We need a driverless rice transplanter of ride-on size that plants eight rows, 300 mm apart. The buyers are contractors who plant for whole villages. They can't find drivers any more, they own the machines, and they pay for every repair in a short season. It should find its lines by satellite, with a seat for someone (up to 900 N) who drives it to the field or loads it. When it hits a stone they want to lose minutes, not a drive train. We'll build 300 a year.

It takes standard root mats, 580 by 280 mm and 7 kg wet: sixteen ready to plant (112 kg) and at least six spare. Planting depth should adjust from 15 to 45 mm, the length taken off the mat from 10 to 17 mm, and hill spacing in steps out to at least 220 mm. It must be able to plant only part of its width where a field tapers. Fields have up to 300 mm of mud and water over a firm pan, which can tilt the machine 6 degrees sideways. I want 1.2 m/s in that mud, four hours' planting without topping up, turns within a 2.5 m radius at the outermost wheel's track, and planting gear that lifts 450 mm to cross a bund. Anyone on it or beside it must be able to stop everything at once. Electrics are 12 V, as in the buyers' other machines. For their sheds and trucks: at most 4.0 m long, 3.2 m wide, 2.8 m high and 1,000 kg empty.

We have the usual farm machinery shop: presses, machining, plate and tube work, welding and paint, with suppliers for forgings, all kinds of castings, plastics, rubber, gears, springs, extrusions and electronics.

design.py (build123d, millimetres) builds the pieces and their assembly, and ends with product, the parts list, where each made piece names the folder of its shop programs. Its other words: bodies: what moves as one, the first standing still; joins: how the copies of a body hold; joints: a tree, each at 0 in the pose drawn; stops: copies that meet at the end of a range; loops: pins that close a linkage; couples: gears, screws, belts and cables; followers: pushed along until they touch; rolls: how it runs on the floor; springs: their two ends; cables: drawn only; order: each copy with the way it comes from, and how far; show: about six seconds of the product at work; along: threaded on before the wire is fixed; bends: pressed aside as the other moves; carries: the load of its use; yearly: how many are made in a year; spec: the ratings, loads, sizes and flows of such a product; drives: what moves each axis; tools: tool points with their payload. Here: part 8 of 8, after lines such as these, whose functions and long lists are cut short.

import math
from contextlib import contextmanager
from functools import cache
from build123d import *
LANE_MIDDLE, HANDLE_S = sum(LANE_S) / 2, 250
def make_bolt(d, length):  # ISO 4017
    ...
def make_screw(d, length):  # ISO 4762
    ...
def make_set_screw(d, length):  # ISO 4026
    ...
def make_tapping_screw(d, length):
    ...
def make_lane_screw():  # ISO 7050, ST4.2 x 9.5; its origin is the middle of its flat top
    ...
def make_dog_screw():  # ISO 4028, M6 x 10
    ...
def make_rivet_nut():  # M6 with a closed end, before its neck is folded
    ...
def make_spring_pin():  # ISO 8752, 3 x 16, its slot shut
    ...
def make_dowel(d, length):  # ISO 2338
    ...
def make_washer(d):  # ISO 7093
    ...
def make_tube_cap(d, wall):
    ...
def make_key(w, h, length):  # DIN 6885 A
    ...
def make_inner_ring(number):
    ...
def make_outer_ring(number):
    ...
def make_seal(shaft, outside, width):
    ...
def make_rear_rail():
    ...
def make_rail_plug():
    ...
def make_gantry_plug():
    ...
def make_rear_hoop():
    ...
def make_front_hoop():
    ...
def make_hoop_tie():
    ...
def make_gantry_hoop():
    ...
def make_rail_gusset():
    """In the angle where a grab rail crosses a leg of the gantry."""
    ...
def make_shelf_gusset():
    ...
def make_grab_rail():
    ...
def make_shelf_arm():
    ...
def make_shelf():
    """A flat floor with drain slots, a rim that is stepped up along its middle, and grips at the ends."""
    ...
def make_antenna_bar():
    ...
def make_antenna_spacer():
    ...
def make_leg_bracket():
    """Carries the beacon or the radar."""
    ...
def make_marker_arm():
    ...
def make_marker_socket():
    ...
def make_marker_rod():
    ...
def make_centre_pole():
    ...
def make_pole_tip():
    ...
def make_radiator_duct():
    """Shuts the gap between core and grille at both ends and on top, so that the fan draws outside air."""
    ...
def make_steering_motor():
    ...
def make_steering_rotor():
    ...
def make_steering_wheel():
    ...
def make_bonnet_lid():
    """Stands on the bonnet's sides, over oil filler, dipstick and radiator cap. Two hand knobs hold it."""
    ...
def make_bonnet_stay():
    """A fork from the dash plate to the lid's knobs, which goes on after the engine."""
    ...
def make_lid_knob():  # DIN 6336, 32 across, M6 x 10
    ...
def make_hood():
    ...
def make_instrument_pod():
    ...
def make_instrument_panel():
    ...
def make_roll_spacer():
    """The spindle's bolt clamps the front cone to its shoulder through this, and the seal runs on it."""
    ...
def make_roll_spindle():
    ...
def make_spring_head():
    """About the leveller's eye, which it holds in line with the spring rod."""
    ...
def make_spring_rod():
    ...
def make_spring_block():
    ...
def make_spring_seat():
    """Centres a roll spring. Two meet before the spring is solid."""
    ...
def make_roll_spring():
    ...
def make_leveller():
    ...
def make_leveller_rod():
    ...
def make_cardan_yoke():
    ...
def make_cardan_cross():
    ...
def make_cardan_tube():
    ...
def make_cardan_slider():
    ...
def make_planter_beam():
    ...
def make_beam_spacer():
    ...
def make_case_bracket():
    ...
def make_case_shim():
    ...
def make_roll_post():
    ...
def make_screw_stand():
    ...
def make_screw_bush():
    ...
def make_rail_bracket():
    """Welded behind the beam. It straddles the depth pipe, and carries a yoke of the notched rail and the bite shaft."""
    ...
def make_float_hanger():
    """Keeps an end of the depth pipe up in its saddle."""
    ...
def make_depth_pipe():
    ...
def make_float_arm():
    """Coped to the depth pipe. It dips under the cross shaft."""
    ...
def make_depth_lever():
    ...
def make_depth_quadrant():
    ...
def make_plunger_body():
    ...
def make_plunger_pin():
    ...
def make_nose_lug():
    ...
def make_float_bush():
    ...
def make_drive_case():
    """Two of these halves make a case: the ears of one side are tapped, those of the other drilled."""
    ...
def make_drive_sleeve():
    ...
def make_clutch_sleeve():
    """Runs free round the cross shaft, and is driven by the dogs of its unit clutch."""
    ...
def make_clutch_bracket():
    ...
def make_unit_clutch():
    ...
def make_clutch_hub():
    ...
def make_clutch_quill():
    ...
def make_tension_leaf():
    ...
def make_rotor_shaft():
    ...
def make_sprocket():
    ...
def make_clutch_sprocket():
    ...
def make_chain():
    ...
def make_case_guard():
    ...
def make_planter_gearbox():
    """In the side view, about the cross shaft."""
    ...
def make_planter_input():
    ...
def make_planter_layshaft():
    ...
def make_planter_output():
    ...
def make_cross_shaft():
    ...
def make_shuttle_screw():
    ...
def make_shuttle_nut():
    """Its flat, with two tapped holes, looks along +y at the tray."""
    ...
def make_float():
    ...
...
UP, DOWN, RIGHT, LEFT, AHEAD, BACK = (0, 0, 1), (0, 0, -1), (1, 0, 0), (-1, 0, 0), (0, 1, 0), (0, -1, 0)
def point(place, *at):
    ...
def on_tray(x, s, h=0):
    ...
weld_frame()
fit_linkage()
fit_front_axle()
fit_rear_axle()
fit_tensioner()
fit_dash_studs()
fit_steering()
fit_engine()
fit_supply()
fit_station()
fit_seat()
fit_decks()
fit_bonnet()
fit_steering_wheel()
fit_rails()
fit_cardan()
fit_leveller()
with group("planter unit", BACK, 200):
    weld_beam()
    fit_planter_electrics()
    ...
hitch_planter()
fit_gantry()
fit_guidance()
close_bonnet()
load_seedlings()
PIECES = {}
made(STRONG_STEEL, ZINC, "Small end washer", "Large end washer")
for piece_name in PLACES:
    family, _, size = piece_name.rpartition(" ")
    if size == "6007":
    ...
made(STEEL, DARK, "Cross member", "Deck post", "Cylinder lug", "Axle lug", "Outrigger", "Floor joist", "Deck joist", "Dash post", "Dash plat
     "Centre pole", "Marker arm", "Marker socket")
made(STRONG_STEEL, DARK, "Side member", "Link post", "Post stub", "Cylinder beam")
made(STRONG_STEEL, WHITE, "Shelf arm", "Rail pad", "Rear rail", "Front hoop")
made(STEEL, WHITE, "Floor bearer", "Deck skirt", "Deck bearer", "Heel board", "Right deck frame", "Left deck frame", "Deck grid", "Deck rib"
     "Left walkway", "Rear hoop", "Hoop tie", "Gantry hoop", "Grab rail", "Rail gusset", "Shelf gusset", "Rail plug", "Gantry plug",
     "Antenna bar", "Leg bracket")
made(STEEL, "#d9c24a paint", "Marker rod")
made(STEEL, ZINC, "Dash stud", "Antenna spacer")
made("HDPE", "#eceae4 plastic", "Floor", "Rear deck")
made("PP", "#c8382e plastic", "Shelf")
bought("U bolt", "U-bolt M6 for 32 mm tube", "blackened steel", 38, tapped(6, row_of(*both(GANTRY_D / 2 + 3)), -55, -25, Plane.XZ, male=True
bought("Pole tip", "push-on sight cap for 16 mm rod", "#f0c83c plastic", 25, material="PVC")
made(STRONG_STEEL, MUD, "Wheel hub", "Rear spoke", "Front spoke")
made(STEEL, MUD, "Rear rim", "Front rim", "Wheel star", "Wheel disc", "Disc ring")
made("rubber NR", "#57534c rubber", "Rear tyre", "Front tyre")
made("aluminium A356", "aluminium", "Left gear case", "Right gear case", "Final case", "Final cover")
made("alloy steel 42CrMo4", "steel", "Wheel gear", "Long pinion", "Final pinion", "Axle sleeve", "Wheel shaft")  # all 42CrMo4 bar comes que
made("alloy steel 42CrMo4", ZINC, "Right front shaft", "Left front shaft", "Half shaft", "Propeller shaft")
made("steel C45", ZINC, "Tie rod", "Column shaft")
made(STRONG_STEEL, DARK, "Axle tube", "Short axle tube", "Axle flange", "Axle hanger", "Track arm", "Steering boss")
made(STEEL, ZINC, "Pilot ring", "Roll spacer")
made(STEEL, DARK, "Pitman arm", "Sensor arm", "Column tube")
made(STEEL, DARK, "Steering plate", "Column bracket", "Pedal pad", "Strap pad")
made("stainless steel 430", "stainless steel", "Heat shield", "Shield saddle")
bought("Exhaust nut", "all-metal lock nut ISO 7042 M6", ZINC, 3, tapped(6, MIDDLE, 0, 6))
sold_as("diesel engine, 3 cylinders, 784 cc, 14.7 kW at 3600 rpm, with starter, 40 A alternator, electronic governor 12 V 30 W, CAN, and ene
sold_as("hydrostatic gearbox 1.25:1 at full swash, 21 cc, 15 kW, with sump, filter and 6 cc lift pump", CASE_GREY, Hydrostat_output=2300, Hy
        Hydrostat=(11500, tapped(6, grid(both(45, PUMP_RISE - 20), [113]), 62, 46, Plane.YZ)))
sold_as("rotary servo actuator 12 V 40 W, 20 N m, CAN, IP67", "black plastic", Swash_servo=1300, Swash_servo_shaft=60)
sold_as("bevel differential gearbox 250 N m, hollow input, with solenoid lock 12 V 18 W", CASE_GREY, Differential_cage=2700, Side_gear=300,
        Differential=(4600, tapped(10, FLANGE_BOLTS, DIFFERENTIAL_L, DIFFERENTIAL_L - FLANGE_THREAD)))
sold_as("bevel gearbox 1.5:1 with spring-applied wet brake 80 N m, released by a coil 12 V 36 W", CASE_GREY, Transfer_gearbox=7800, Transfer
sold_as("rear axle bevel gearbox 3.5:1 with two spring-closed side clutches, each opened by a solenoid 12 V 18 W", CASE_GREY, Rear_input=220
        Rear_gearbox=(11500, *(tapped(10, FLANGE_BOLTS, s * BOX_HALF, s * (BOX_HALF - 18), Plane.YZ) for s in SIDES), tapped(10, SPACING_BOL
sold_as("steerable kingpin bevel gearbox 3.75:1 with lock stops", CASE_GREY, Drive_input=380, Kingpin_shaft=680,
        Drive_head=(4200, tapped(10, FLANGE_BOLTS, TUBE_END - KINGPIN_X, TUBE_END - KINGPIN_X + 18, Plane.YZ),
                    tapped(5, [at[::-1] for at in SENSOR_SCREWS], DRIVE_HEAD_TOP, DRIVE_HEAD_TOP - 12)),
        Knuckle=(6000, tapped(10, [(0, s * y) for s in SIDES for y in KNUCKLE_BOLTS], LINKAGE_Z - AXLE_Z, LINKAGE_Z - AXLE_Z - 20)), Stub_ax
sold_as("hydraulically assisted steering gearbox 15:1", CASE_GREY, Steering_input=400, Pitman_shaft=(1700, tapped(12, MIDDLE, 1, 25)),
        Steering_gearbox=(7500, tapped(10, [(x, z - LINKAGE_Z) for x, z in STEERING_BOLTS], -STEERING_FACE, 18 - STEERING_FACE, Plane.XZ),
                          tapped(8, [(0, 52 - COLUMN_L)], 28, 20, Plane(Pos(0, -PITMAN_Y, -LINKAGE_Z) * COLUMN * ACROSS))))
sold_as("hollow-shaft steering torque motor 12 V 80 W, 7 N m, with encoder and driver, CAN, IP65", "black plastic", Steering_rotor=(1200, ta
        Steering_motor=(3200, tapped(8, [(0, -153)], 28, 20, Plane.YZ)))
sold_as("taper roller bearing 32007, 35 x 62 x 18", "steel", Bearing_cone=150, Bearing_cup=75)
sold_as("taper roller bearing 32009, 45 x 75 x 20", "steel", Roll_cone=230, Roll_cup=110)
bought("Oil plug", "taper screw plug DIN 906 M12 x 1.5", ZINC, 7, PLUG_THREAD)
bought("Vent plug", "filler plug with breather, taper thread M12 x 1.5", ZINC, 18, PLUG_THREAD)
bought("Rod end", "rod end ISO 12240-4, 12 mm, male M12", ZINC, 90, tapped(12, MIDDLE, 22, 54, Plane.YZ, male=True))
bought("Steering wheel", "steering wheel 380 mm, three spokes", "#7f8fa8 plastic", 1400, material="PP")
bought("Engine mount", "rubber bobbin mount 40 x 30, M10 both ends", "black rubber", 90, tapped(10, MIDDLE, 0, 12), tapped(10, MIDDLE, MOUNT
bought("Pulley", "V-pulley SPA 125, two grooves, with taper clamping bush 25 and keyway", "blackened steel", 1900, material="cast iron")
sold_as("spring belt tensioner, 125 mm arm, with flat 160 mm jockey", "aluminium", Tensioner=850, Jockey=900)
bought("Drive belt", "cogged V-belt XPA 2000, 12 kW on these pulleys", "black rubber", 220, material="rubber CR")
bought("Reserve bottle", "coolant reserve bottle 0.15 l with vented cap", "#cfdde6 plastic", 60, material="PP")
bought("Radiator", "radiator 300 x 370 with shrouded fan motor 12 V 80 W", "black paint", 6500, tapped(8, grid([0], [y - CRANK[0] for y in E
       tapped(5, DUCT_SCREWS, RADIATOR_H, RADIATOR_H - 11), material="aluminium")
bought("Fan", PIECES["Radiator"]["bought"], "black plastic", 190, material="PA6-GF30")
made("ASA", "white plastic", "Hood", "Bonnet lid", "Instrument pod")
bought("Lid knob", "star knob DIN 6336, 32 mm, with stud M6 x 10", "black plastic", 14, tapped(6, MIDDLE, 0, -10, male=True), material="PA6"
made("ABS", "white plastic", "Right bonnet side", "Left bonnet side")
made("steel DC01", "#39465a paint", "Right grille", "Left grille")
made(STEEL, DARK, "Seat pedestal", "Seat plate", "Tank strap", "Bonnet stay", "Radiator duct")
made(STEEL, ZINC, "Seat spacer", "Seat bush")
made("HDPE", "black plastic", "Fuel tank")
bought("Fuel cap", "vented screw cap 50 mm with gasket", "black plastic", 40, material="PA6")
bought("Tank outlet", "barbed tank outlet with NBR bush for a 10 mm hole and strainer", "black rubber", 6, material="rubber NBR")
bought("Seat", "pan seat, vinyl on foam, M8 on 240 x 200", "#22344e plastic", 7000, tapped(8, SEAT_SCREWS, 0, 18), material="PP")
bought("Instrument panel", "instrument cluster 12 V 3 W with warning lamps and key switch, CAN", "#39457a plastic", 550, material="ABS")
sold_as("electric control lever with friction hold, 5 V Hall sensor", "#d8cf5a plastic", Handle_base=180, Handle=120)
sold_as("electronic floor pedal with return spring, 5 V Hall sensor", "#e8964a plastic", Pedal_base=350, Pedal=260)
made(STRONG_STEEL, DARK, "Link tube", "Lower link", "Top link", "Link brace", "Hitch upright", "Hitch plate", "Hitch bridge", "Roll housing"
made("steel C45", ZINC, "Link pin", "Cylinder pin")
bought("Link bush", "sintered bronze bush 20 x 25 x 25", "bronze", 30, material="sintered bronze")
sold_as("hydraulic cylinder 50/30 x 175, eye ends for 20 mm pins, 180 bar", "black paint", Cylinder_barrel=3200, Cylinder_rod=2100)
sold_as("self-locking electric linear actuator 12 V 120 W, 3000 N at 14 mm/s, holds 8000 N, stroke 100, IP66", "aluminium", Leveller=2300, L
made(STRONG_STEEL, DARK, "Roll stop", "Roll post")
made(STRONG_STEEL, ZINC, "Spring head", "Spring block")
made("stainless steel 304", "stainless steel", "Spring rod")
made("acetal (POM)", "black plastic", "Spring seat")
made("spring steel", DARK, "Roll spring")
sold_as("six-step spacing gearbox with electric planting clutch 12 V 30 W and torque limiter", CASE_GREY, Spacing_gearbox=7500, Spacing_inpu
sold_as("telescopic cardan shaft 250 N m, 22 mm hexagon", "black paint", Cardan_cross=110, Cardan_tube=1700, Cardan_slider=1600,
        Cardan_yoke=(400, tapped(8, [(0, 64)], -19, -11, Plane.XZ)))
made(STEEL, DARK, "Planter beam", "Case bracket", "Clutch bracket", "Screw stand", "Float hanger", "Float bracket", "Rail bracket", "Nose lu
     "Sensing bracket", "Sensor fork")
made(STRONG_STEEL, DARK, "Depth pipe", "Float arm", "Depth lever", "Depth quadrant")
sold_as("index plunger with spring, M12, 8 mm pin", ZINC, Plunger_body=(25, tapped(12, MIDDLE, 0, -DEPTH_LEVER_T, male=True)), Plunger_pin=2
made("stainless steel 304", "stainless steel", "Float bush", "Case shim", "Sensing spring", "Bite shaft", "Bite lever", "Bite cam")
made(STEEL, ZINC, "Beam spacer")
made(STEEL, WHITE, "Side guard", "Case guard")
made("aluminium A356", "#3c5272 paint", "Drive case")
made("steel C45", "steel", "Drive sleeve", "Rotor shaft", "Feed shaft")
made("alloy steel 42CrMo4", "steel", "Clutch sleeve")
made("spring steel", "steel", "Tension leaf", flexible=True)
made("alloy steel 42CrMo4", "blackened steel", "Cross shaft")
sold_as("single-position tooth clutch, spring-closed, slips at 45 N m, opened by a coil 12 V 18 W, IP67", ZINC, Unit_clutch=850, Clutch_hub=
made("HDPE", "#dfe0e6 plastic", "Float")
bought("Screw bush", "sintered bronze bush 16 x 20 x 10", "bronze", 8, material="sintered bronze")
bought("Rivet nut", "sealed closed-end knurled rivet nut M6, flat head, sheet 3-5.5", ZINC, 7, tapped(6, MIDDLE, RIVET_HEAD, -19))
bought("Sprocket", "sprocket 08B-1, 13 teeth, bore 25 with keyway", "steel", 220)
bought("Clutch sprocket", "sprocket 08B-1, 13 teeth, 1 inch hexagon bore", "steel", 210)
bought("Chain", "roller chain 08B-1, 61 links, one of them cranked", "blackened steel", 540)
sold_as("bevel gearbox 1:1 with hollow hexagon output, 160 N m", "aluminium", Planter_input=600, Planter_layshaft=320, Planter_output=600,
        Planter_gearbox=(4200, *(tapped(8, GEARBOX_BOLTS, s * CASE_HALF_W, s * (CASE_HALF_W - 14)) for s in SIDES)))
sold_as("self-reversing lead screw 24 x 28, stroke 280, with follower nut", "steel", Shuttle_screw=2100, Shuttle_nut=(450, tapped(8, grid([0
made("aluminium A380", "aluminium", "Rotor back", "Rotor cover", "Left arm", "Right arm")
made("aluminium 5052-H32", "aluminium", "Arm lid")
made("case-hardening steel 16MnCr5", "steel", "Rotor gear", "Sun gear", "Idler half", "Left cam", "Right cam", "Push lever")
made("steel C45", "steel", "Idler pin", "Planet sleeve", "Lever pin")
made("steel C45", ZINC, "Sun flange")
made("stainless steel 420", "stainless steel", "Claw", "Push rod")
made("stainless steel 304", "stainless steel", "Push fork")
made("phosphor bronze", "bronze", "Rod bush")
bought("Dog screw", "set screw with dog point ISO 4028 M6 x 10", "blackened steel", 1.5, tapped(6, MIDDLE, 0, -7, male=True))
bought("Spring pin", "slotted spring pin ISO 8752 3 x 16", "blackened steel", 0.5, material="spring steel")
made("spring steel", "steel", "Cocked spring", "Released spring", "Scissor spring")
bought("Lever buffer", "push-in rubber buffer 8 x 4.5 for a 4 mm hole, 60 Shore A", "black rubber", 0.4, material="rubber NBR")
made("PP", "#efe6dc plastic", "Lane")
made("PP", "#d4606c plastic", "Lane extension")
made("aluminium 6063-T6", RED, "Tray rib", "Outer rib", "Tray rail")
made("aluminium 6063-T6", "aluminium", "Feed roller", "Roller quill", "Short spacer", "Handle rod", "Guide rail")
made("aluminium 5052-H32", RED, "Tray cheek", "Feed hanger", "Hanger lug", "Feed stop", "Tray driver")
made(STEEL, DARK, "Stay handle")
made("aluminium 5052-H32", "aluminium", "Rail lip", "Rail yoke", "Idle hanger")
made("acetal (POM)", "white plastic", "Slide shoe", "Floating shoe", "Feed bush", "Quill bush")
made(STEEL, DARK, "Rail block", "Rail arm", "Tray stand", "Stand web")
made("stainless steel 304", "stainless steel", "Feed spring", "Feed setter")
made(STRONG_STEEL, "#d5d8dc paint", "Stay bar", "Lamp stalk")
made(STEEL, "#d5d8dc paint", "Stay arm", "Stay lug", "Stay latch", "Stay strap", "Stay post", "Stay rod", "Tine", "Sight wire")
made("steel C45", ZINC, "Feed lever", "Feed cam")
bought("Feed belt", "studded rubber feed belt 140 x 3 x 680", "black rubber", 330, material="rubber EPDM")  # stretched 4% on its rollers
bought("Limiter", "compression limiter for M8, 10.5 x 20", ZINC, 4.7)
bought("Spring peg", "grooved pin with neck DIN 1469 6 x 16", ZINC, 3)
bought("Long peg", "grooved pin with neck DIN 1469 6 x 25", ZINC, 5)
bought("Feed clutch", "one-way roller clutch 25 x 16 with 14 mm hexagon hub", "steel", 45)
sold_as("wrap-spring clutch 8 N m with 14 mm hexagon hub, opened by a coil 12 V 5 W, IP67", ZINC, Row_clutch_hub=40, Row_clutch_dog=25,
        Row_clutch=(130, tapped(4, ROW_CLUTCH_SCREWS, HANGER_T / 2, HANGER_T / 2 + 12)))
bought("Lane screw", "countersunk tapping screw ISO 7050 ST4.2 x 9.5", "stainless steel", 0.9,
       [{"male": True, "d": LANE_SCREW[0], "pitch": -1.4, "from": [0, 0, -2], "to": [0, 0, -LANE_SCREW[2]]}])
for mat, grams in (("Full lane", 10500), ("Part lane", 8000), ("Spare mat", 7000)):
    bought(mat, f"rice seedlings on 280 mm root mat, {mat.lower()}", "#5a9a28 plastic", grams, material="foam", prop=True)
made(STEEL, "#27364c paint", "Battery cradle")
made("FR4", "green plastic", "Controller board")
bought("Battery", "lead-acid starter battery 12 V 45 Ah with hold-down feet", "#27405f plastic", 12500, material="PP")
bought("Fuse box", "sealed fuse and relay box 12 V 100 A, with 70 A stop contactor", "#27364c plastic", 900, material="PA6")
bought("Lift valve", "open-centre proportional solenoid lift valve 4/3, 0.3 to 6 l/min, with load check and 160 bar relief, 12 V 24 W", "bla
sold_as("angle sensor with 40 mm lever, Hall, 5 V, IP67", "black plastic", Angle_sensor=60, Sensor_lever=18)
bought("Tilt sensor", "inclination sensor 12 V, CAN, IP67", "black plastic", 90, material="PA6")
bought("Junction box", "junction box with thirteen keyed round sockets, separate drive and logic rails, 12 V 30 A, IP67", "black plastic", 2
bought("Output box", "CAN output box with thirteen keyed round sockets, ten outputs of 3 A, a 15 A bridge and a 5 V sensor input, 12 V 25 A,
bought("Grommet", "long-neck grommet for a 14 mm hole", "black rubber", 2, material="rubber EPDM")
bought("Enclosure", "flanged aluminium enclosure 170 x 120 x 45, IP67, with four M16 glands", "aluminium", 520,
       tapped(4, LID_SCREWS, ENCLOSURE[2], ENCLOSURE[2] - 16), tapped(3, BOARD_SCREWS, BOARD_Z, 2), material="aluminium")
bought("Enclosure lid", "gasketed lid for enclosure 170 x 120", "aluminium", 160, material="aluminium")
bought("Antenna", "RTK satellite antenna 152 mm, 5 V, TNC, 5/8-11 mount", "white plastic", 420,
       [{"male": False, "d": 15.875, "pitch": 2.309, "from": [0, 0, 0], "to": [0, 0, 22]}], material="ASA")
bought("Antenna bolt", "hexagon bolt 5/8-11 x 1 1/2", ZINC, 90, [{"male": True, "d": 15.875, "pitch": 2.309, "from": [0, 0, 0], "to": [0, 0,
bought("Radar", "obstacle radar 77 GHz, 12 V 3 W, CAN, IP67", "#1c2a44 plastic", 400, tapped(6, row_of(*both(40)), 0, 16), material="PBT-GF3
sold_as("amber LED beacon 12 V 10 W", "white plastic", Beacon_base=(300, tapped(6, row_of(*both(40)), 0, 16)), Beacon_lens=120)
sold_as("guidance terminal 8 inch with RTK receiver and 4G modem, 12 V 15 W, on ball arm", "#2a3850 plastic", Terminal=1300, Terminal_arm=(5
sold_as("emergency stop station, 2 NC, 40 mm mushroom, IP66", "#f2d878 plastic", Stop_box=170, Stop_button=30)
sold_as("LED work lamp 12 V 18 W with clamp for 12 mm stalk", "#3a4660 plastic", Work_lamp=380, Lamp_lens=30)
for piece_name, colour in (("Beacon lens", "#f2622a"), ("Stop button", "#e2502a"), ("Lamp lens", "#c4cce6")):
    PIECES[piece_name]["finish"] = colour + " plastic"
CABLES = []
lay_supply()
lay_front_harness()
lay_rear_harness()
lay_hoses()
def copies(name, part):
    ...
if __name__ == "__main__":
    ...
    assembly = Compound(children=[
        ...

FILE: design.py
        *copies("Radiator duct", make_radiator_duct()),  # Radiator duct
        *copies("Bonnet stay", make_bonnet_stay()),  # Bonnet stay
        *copies("Hood", make_hood()),  # Hood
        *copies("Washer M6", make_washer(6)),  # Washer M6
        *copies("Instrument pod", make_instrument_pod()),  # Instrument pod
        *copies("Instrument panel", make_instrument_panel()),  # Instrument panel
        *copies("Screw M6x130", make_screw(6, 130)),  # Screw M6x130
        *copies("Steering motor", make_steering_motor()),  # Steering motor
        *copies("Steering rotor", make_steering_rotor()),  # Steering rotor
        *copies("Steering wheel", make_steering_wheel()),  # Steering wheel
        *copies("Rear rail", make_rear_rail()),  # Rear rail
        *copies("Rear hoop", make_rear_hoop()),  # Rear hoop
        *copies("Hoop tie", make_hoop_tie()),  # Hoop tie
        *copies("Front hoop", make_front_hoop()),  # Front hoop
        *copies("Rail plug", make_rail_plug()),  # Rail plug
        *copies("Bolt M8x45", make_bolt(8, 45)),  # Bolt M8x45
        *copies("Cardan yoke", make_cardan_yoke()),  # Cardan yoke
        *copies("Cardan cross", make_cardan_cross()),  # Cardan cross
        *copies("Cardan tube", make_cardan_tube()),  # Cardan tube
        *copies("Cardan slider", make_cardan_slider()),  # Cardan slider
        *copies("Leveller", make_leveller()),  # Leveller
        *copies("Leveller rod", make_leveller_rod()),  # Leveller rod
        *copies("Planter beam", make_planter_beam()),  # Planter beam
        *copies("Roll spindle", make_roll_spindle()),  # Roll spindle
        *copies("Case bracket", make_case_bracket()),  # Case bracket
        *copies("Clutch bracket", make_clutch_bracket()),  # Clutch bracket
        *copies("Rail bracket", make_rail_bracket()),  # Rail bracket
        *copies("Nose lug", make_nose_lug()),  # Nose lug
        *copies("Depth quadrant", make_depth_quadrant()),  # Depth quadrant
        *copies("Roll post", make_roll_post()),  # Roll post
        *copies("Tray stand", make_tray_stand()),  # Tray stand
        *copies("Rail block", make_rail_block()),  # Rail block
        *copies("Stand web", make_stand_web()),  # Stand web
        *copies("Rail arm", make_rail_arm()),  # Rail arm
        *copies("Output box", make_junction_box()),  # Output box
        *copies("Planter gearbox", make_planter_gearbox()),  # Planter gearbox
        *copies("Planter input", make_planter_input()),  # Planter input
        *copies("Planter layshaft", make_planter_layshaft()),  # Planter layshaft
        *copies("Planter output", make_planter_output()),  # Planter output
        *copies("Case shim", make_case_shim()),  # Case shim
        *copies("Drive case", make_drive_case()),  # Drive case
        *copies("Drive sleeve", make_drive_sleeve()),  # Drive sleeve
        *copies("Key 8x5x22", make_key(8, 5, 22)),  # Key 8x5x22
        *copies("Sprocket", make_sprocket()),  # Sprocket
        *copies("Outer ring 6005", make_outer_ring(6005)),  # Outer ring 6005
        *copies("Inner ring 6005", make_inner_ring(6005)),  # Inner ring 6005
        *copies("Chain", make_chain()),  # Chain
        *copies("Tension leaf", make_tension_leaf()),  # Tension leaf
        *copies("Screw M6x20", make_screw(6, 20)),  # Screw M6x20
        *copies("Seal 25x40x7", make_seal(25, 40, 7)),  # Seal 25x40x7
        *copies("Shuttle screw", make_shuttle_screw()),  # Shuttle screw
        *copies("Shuttle nut", make_shuttle_nut()),  # Shuttle nut
        *copies("Screw stand", make_screw_stand()),  # Screw stand
        *copies("Screw bush", make_screw_bush()),  # Screw bush
        *copies("Clutch sleeve", make_clutch_sleeve()),  # Clutch sleeve
        *copies("Clutch sprocket", make_clutch_sprocket()),  # Clutch sprocket
        *copies("Rotor shaft", make_rotor_shaft()),  # Rotor shaft
        *copies("Case guard", make_case_guard()),  # Case guard
        *copies("Screw M6x25", make_screw(6, 25)),  # Screw M6x25
        *copies("Sun flange", make_sun_flange()),  # Sun flange
        *copies("Rotor back", make_rotor_back()),  # Rotor back
        *copies("Seal 25x35x7", make_seal(25, 35, 7)),  # Seal 25x35x7
        *copies("Idler pin", make_idler_pin()),  # Idler pin
        *copies("Key 3x3x10", make_key(3, 3, 10)),  # Key 3x3x10
        *copies("Sun gear", make_sun_gear()),  # Sun gear
        *copies("Idler half", make_idler_half()),  # Idler half
        *copies("Scissor spring", make_scissor_spring()),  # Scissor spring
        *copies("Planet sleeve", make_planet_sleeve()),  # Planet sleeve
        *copies("Rotor gear", make_rotor_gear()),  # Rotor gear
        *copies("Rotor cover", make_rotor_cover()),  # Rotor cover
        *copies("Outer ring 6804", make_outer_ring(6804)),  # Outer ring 6804
        *copies("Inner ring 6804", make_inner_ring(6804)),  # Inner ring 6804
        *copies("Seal 20x30x7", make_seal(20, 30, 7)),  # Seal 20x30x7
        *copies("Dowel 6x32", make_dowel(6, 32)),  # Dowel 6x32
        *copies("Left cam", make_left_cam()),  # Left cam
        *copies("Spring pin", make_spring_pin()),  # Spring pin
        *copies("Left arm", make_left_arm()),  # Left arm
        *copies("Rod bush", make_rod_bush()),  # Rod bush
        *copies("Seal 10x14x3", make_seal(10, 14, 3)),  # Seal 10x14x3
        *copies("Lever buffer", make_lever_buffer()),  # Lever buffer
        *copies("Push rod", make_push_rod()),  # Push rod
        *copies("Push fork", make_push_fork()),  # Push fork
        *copies("Push lever", make_push_lever()),  # Push lever
        *copies("Lever pin", make_lever_pin()),  # Lever pin
        *copies("Cocked spring", make_cocked_spring()),  # Cocked spring
        *copies("Set screw M12x12", make_set_screw(12, 12)),  # Set screw M12x12
        *copies("Arm lid", make_arm_lid()),  # Arm lid
        *copies("Screw M5x12", make_screw(5, 12)),  # Screw M5x12
        *copies("Claw", make_claw()),  # Claw
        *copies("Dog screw", make_dog_screw()),  # Dog screw
        *copies("Released spring", make_released_spring()),  # Released spring
        *copies("Right cam", make_right_cam()),  # Right cam
        *copies("Right arm", make_right_arm()),  # Right arm
        *copies("Unit clutch", make_unit_clutch()),  # Unit clutch
        *copies("Clutch hub", make_clutch_hub()),  # Clutch hub
        *copies("Clutch quill", make_clutch_quill()),  # Clutch quill
        *copies("Feed cam", make_feed_cam()),  # Feed cam
        *copies("Cross shaft", make_cross_shaft()),  # Cross shaft
        *copies("Set screw M6x8", make_set_screw(6, 8)),  # Set screw M6x8
        *copies("Spring block", make_spring_block()),  # Spring block
        *copies("Spring rod", make_spring_rod()),  # Spring rod
        *copies("Spring seat", make_spring_seat()),  # Spring seat
        *copies("Roll spring", make_roll_spring()),  # Roll spring
        *copies("Spring head", make_spring_head()),  # Spring head
        *copies("Depth pipe", make_depth_pipe()),  # Depth pipe
        *copies("Depth lever", make_depth_lever()),  # Depth lever
        *copies("Float arm", make_float_arm()),  # Float arm
        *copies("Float hanger", make_float_hanger()),  # Float hanger
        *copies("Plunger body", make_plunger_body()),  # Plunger body
        *copies("Plunger pin", make_plunger_pin()),  # Plunger pin
        *copies("Float", make_float()),  # Float
        *copies("Rivet nut", make_rivet_nut()),  # Rivet nut
        *copies("Float bracket", make_float_bracket()),  # Float bracket
        *copies("Nose bracket", make_nose_bracket()),  # Nose bracket
        *copies("Float bush", make_float_bush()),  # Float bush
        *copies("Sensor fork", make_sensor_fork()),  # Sensor fork
        *copies("Sensing bracket", make_sensing_bracket()),  # Sensing bracket
        *copies("Spring peg", make_spring_peg()),  # Spring peg
        *copies("Long peg", make_long_peg()),  # Long peg
        *copies("Sensing spring", make_sensing_spring()),  # Sensing spring
        *copies("Guide rail", make_guide_rail()),  # Guide rail
        *copies("Rail lip", make_rail_lip()),  # Rail lip
        *copies("Rail yoke", make_rail_yoke()),  # Rail yoke
        *copies("Bite cam", make_bite_cam()),  # Bite cam
        *copies("Bite shaft", make_bite_shaft()),  # Bite shaft
        *copies("Bite lever", make_bite_lever()),  # Bite lever
        *copies("Lid knob", make_lid_knob()),  # Lid knob
        *copies("Slide shoe", make_slide_shoe()),  # Slide shoe
        *copies("Limiter", make_limiter()),  # Limiter
        *copies("Floating shoe", make_floating_shoe()),  # Floating shoe
        *copies("Tray rail", make_tray_rail()),  # Tray rail
        *copies("Outer rib", make_outer_rib()),  # Outer rib
        *copies("Feed hanger", make_feed_hanger()),  # Feed hanger
        *copies("Hanger lug", make_hanger_lug()),  # Hanger lug
        *copies("Tray rib", make_tray_rib()),  # Tray rib
        *copies("Tray driver", make_tray_driver()),  # Tray driver
        *copies("Feed stop", make_feed_stop()),  # Feed stop
        *copies("Feed bush", make_feed_bush()),  # Feed bush
        *copies("Row clutch", make_row_clutch()),  # Row clutch
        *copies("Row clutch hub", make_row_clutch_hub()),  # Row clutch hub
        *copies("Row clutch dog", make_row_clutch_dog()),  # Row clutch dog
        *copies("Roller quill", make_roller_quill()),  # Roller quill
        *copies("Feed roller", make_feed_roller()),  # Feed roller
        *copies("Quill bush", make_quill_bush()),  # Quill bush
        *copies("Short spacer", make_short_spacer()),  # Short spacer
        *copies("Feed clutch", make_feed_clutch()),  # Feed clutch
        *copies("Feed lever", make_feed_lever()),  # Feed lever
        *copies("Feed spring", make_feed_spring()),  # Feed spring
        *copies("Feed setter", make_feed_setter()),  # Feed setter
        *copies("Feed shaft", make_feed_shaft()),  # Feed shaft
        *copies("Idle hanger", make_idle_hanger()),  # Idle hanger
        *copies("Feed belt", make_feed_belt()),  # Feed belt
        *copies("Lane", make_lane()),  # Lane
        *copies("Lane extension", make_lane_extension()),  # Lane extension
        *copies("Lane screw", make_lane_screw()),  # Lane screw
        *copies("Tray cheek", make_tray_cheek()),  # Tray cheek
        *copies("Stay lug", make_stay_lug()),  # Stay lug
        *copies("Tapping screw 4.8x16", make_tapping_screw(4.8, 16)),  # Tapping screw 4.8x16
        *copies("Stay arm", make_stay_arm()),  # Stay arm
        *copies("Stay post", make_stay_post()),  # Stay post
        *copies("Stay latch", make_stay_latch()),  # Stay latch
        *copies("Stay strap", make_stay_strap()),  # Stay strap
        *copies("Stay bar", make_stay_bar()),  # Stay bar
        *copies("Stay rod", make_stay_rod()),  # Stay rod
        *copies("Stay handle", make_stay_handle()),  # Stay handle
        *copies("Lamp stalk", make_lamp_stalk()),  # Lamp stalk
        *copies("Sight wire", make_sight_wire()),  # Sight wire
        *copies("Tine", make_tine()),  # Tine
        *copies("Handle rod", make_handle_rod()),  # Handle rod
        *copies("Side guard", make_side_guard()),  # Side guard
        *copies("Beam spacer", make_beam_spacer()),  # Beam spacer
        *copies("Bolt M8x110", make_bolt(8, 110)),  # Bolt M8x110
        *copies("Work lamp", make_work_lamp()),  # Work lamp
        *copies("Lamp lens", make_lamp_lens()),  # Lamp lens
        *copies("Roll spacer", make_roll_spacer()),  # Roll spacer
        *copies("Gantry hoop", make_gantry_hoop()),  # Gantry hoop
        *copies("Gantry plug", make_gantry_plug()),  # Gantry plug
        *copies("Rail gusset", make_rail_gusset()),  # Rail gusset
        *copies("Grab rail", make_grab_rail()),  # Grab rail
        *copies("Marker arm", make_marker_arm()),  # Marker arm
        *copies("Marker socket", make_marker_socket()),  # Marker socket
        *copies("Marker rod", make_marker_rod()),  # Marker rod
        *copies("Shelf gusset", make_shelf_gusset()),  # Shelf gusset
        *copies("Shelf arm", make_shelf_arm()),  # Shelf arm
        *copies("Leg bracket", make_leg_bracket()),  # Leg bracket
        *copies("Tube cap 25x2", make_tube_cap(25, 2)),  # Tube cap 25x2
        *copies("Shelf", make_shelf()),  # Shelf
        *copies("Antenna bar", make_antenna_bar()),  # Antenna bar
        *copies("Antenna spacer", make_antenna_spacer()),  # Antenna spacer
        *copies("Centre pole", make_centre_pole()),  # Centre pole
        *copies("Pole tip", make_pole_tip()),  # Pole tip
        *copies("Antenna", make_antenna()),  # Antenna
        *copies("Antenna bolt", make_antenna_bolt()),  # Antenna bolt
        *copies("Beacon base", make_beacon_base()),  # Beacon base
        *copies("Beacon lens", make_beacon_lens()),  # Beacon lens
        *copies("Radar", make_radar()),  # Radar
        *copies("Terminal arm", make_terminal_arm()),  # Terminal arm
        *copies("Terminal", make_terminal()),  # Terminal
        *copies("Bonnet lid", make_bonnet_lid()),  # Bonnet lid
        *copies("Full lane", make_full_lane()),  # Full lane
        *copies("Part lane", make_part_lane()),  # Part lane
        *copies("Spare mat", make_spare_mat()),  # Spare mat
    ])

product = {
    "name": "Driverless eight-row rice transplanter",
    "yearly": 300,

    "pieces": PIECES,
    "bodies": BODIES,
    "joins": JOINS,
    "joints": JOINTS,
    "stops": STOPS,
    "loops": LOOPS,
    "couples": COUPLES,
    "followers": FOLLOWERS,
    "springs": SPRINGS,
    "bends": BENDS,
    "order": BENCH[0],
    "rolls": {"along": AHEAD, "wheels": TYRES, "driven_by": "right rear wheel"},
    "drives": [
        # The engine's 39 N m, 21:1 to the spacing gearbox and 105:1 to the rear wheels: one train turns the four wheels, the rotors and the tray.
        {"joint": "spacing layshaft", "by": ["Engine-1", "Crankshaft-1"], "rated": 560, "peak": 660, "speed": 1025, "brake": True},
        {"joint": "swash", "by": ["Swash servo-1", "Swash servo shaft-1"], "rated": 20, "peak": 30, "speed": 40},
        {"joint": "steering", "by": ["Steering motor-1", "Steering rotor-1"], "rated": 95, "peak": 200, "speed": 40},  # without the hydraulic assistance
        {"joint": "lift", "by": ["Cylinder barrel-1", "Cylinder rod-1"], "rated": 2030, "peak": 2700, "speed": 23, "brake": True},  # 120 and 160 bar on the crank's least arm of 86; its brake is the load check
        {"joint": "planter", "by": ["Leveller-1", "Leveller rod-1"], "rated": 780, "peak": 1000, "speed": 3, "brake": True},  # its brake is a self-locking screw
        {"joint": "fan", "by": ["Radiator-1", "Fan-1"], "rated": 0.25, "peak": 0.8, "speed": 14400},
    ],
    "tools": [{"on": "Lane-4", "at": point(on_tray(0, LANE_MIDDLE)), "payload_kg": 112}],  # sixteen mats over the eight lanes
    # Rails: battery 12 V 45 Ah and alternator 40 A; starter 150 A straight off the battery. The fuse box gives a logic rail, 12 V 10 A behind the key
    #   switch, and a drive rail, 12 V behind the 70 A stop contactor, fused 30 A to the front junction, 30 A to the rear junction and 15 A to the board.
    #   Each of the three has its own cable from the fuse box with both rails. The board's regulator gives 5 V 0.5 A to its chips and the Hall sensors.
    # Stop buttons, on the right rail (first gland), on the left rail (through the right one's box) and at the seat (fuse box), in series, two contacts each: one loop holds the contactor, the other feeds the
    #   engine's stop solenoid. Each button so stops the engine and cuts the drive rail, whereupon the brake closes and the load check holds the lift.
    # Front junction, drive rail: steering motor with encoder (15 A peak) and swash servo (4 A), each with its own driver on CAN. Logic rail: instrument
    #   panel and terminal (1.5 A, CAN). From the board, third gland: brake coil (3 A) and differential lock (1.5 A) on MOSFETs; kingpin sensor, pedals
    #   and handles on analogue inputs. The brake pedal takes the swash to neutral and drops the brake coil.
    # Rear junction, from the board, second gland: lift valve (two 2 A coils, pulsed), planting clutch (2.5 A) and side clutches (1.5 A each) on MOSFETs. Logic
    #   rail: the lower link's tilt sensor (CAN). Both rails and CAN go on to the planter's output box: leveller (10 A, on its bridge), four unit clutches
    #   and two work lamps (1.5 A each), four row clutches (0.4 A each, switched with the unit clutches), the tilt sensors of beam and depth lever (CAN)
    #   and the float's angle sensor (5 V).
    # Fuse box, fourth gland: fan (7 A, relay), governor (2.5 A, CAN; engine speed follows the travel handle or the guidance), beacon (1 A), radar (CAN).
    "cables": CABLES,
    "carries": [{"on": ["Seat-1"], "newtons": 900}],
    "show": [{"move": {"spacing layshaft": 180, "swash": 12, "fan": 180, "lift": 0, "planter": 0}, "seconds": 3, "steady": True}, {"move": {"lift": 50, "swash": 0, "planter": 0}, "seconds": 1.5},
             {"move": {"steering": -40, "planter": -6, "lift": 50}, "seconds": 1.5}],
    "spec": {"grams": 870000, "volts": 12},
}
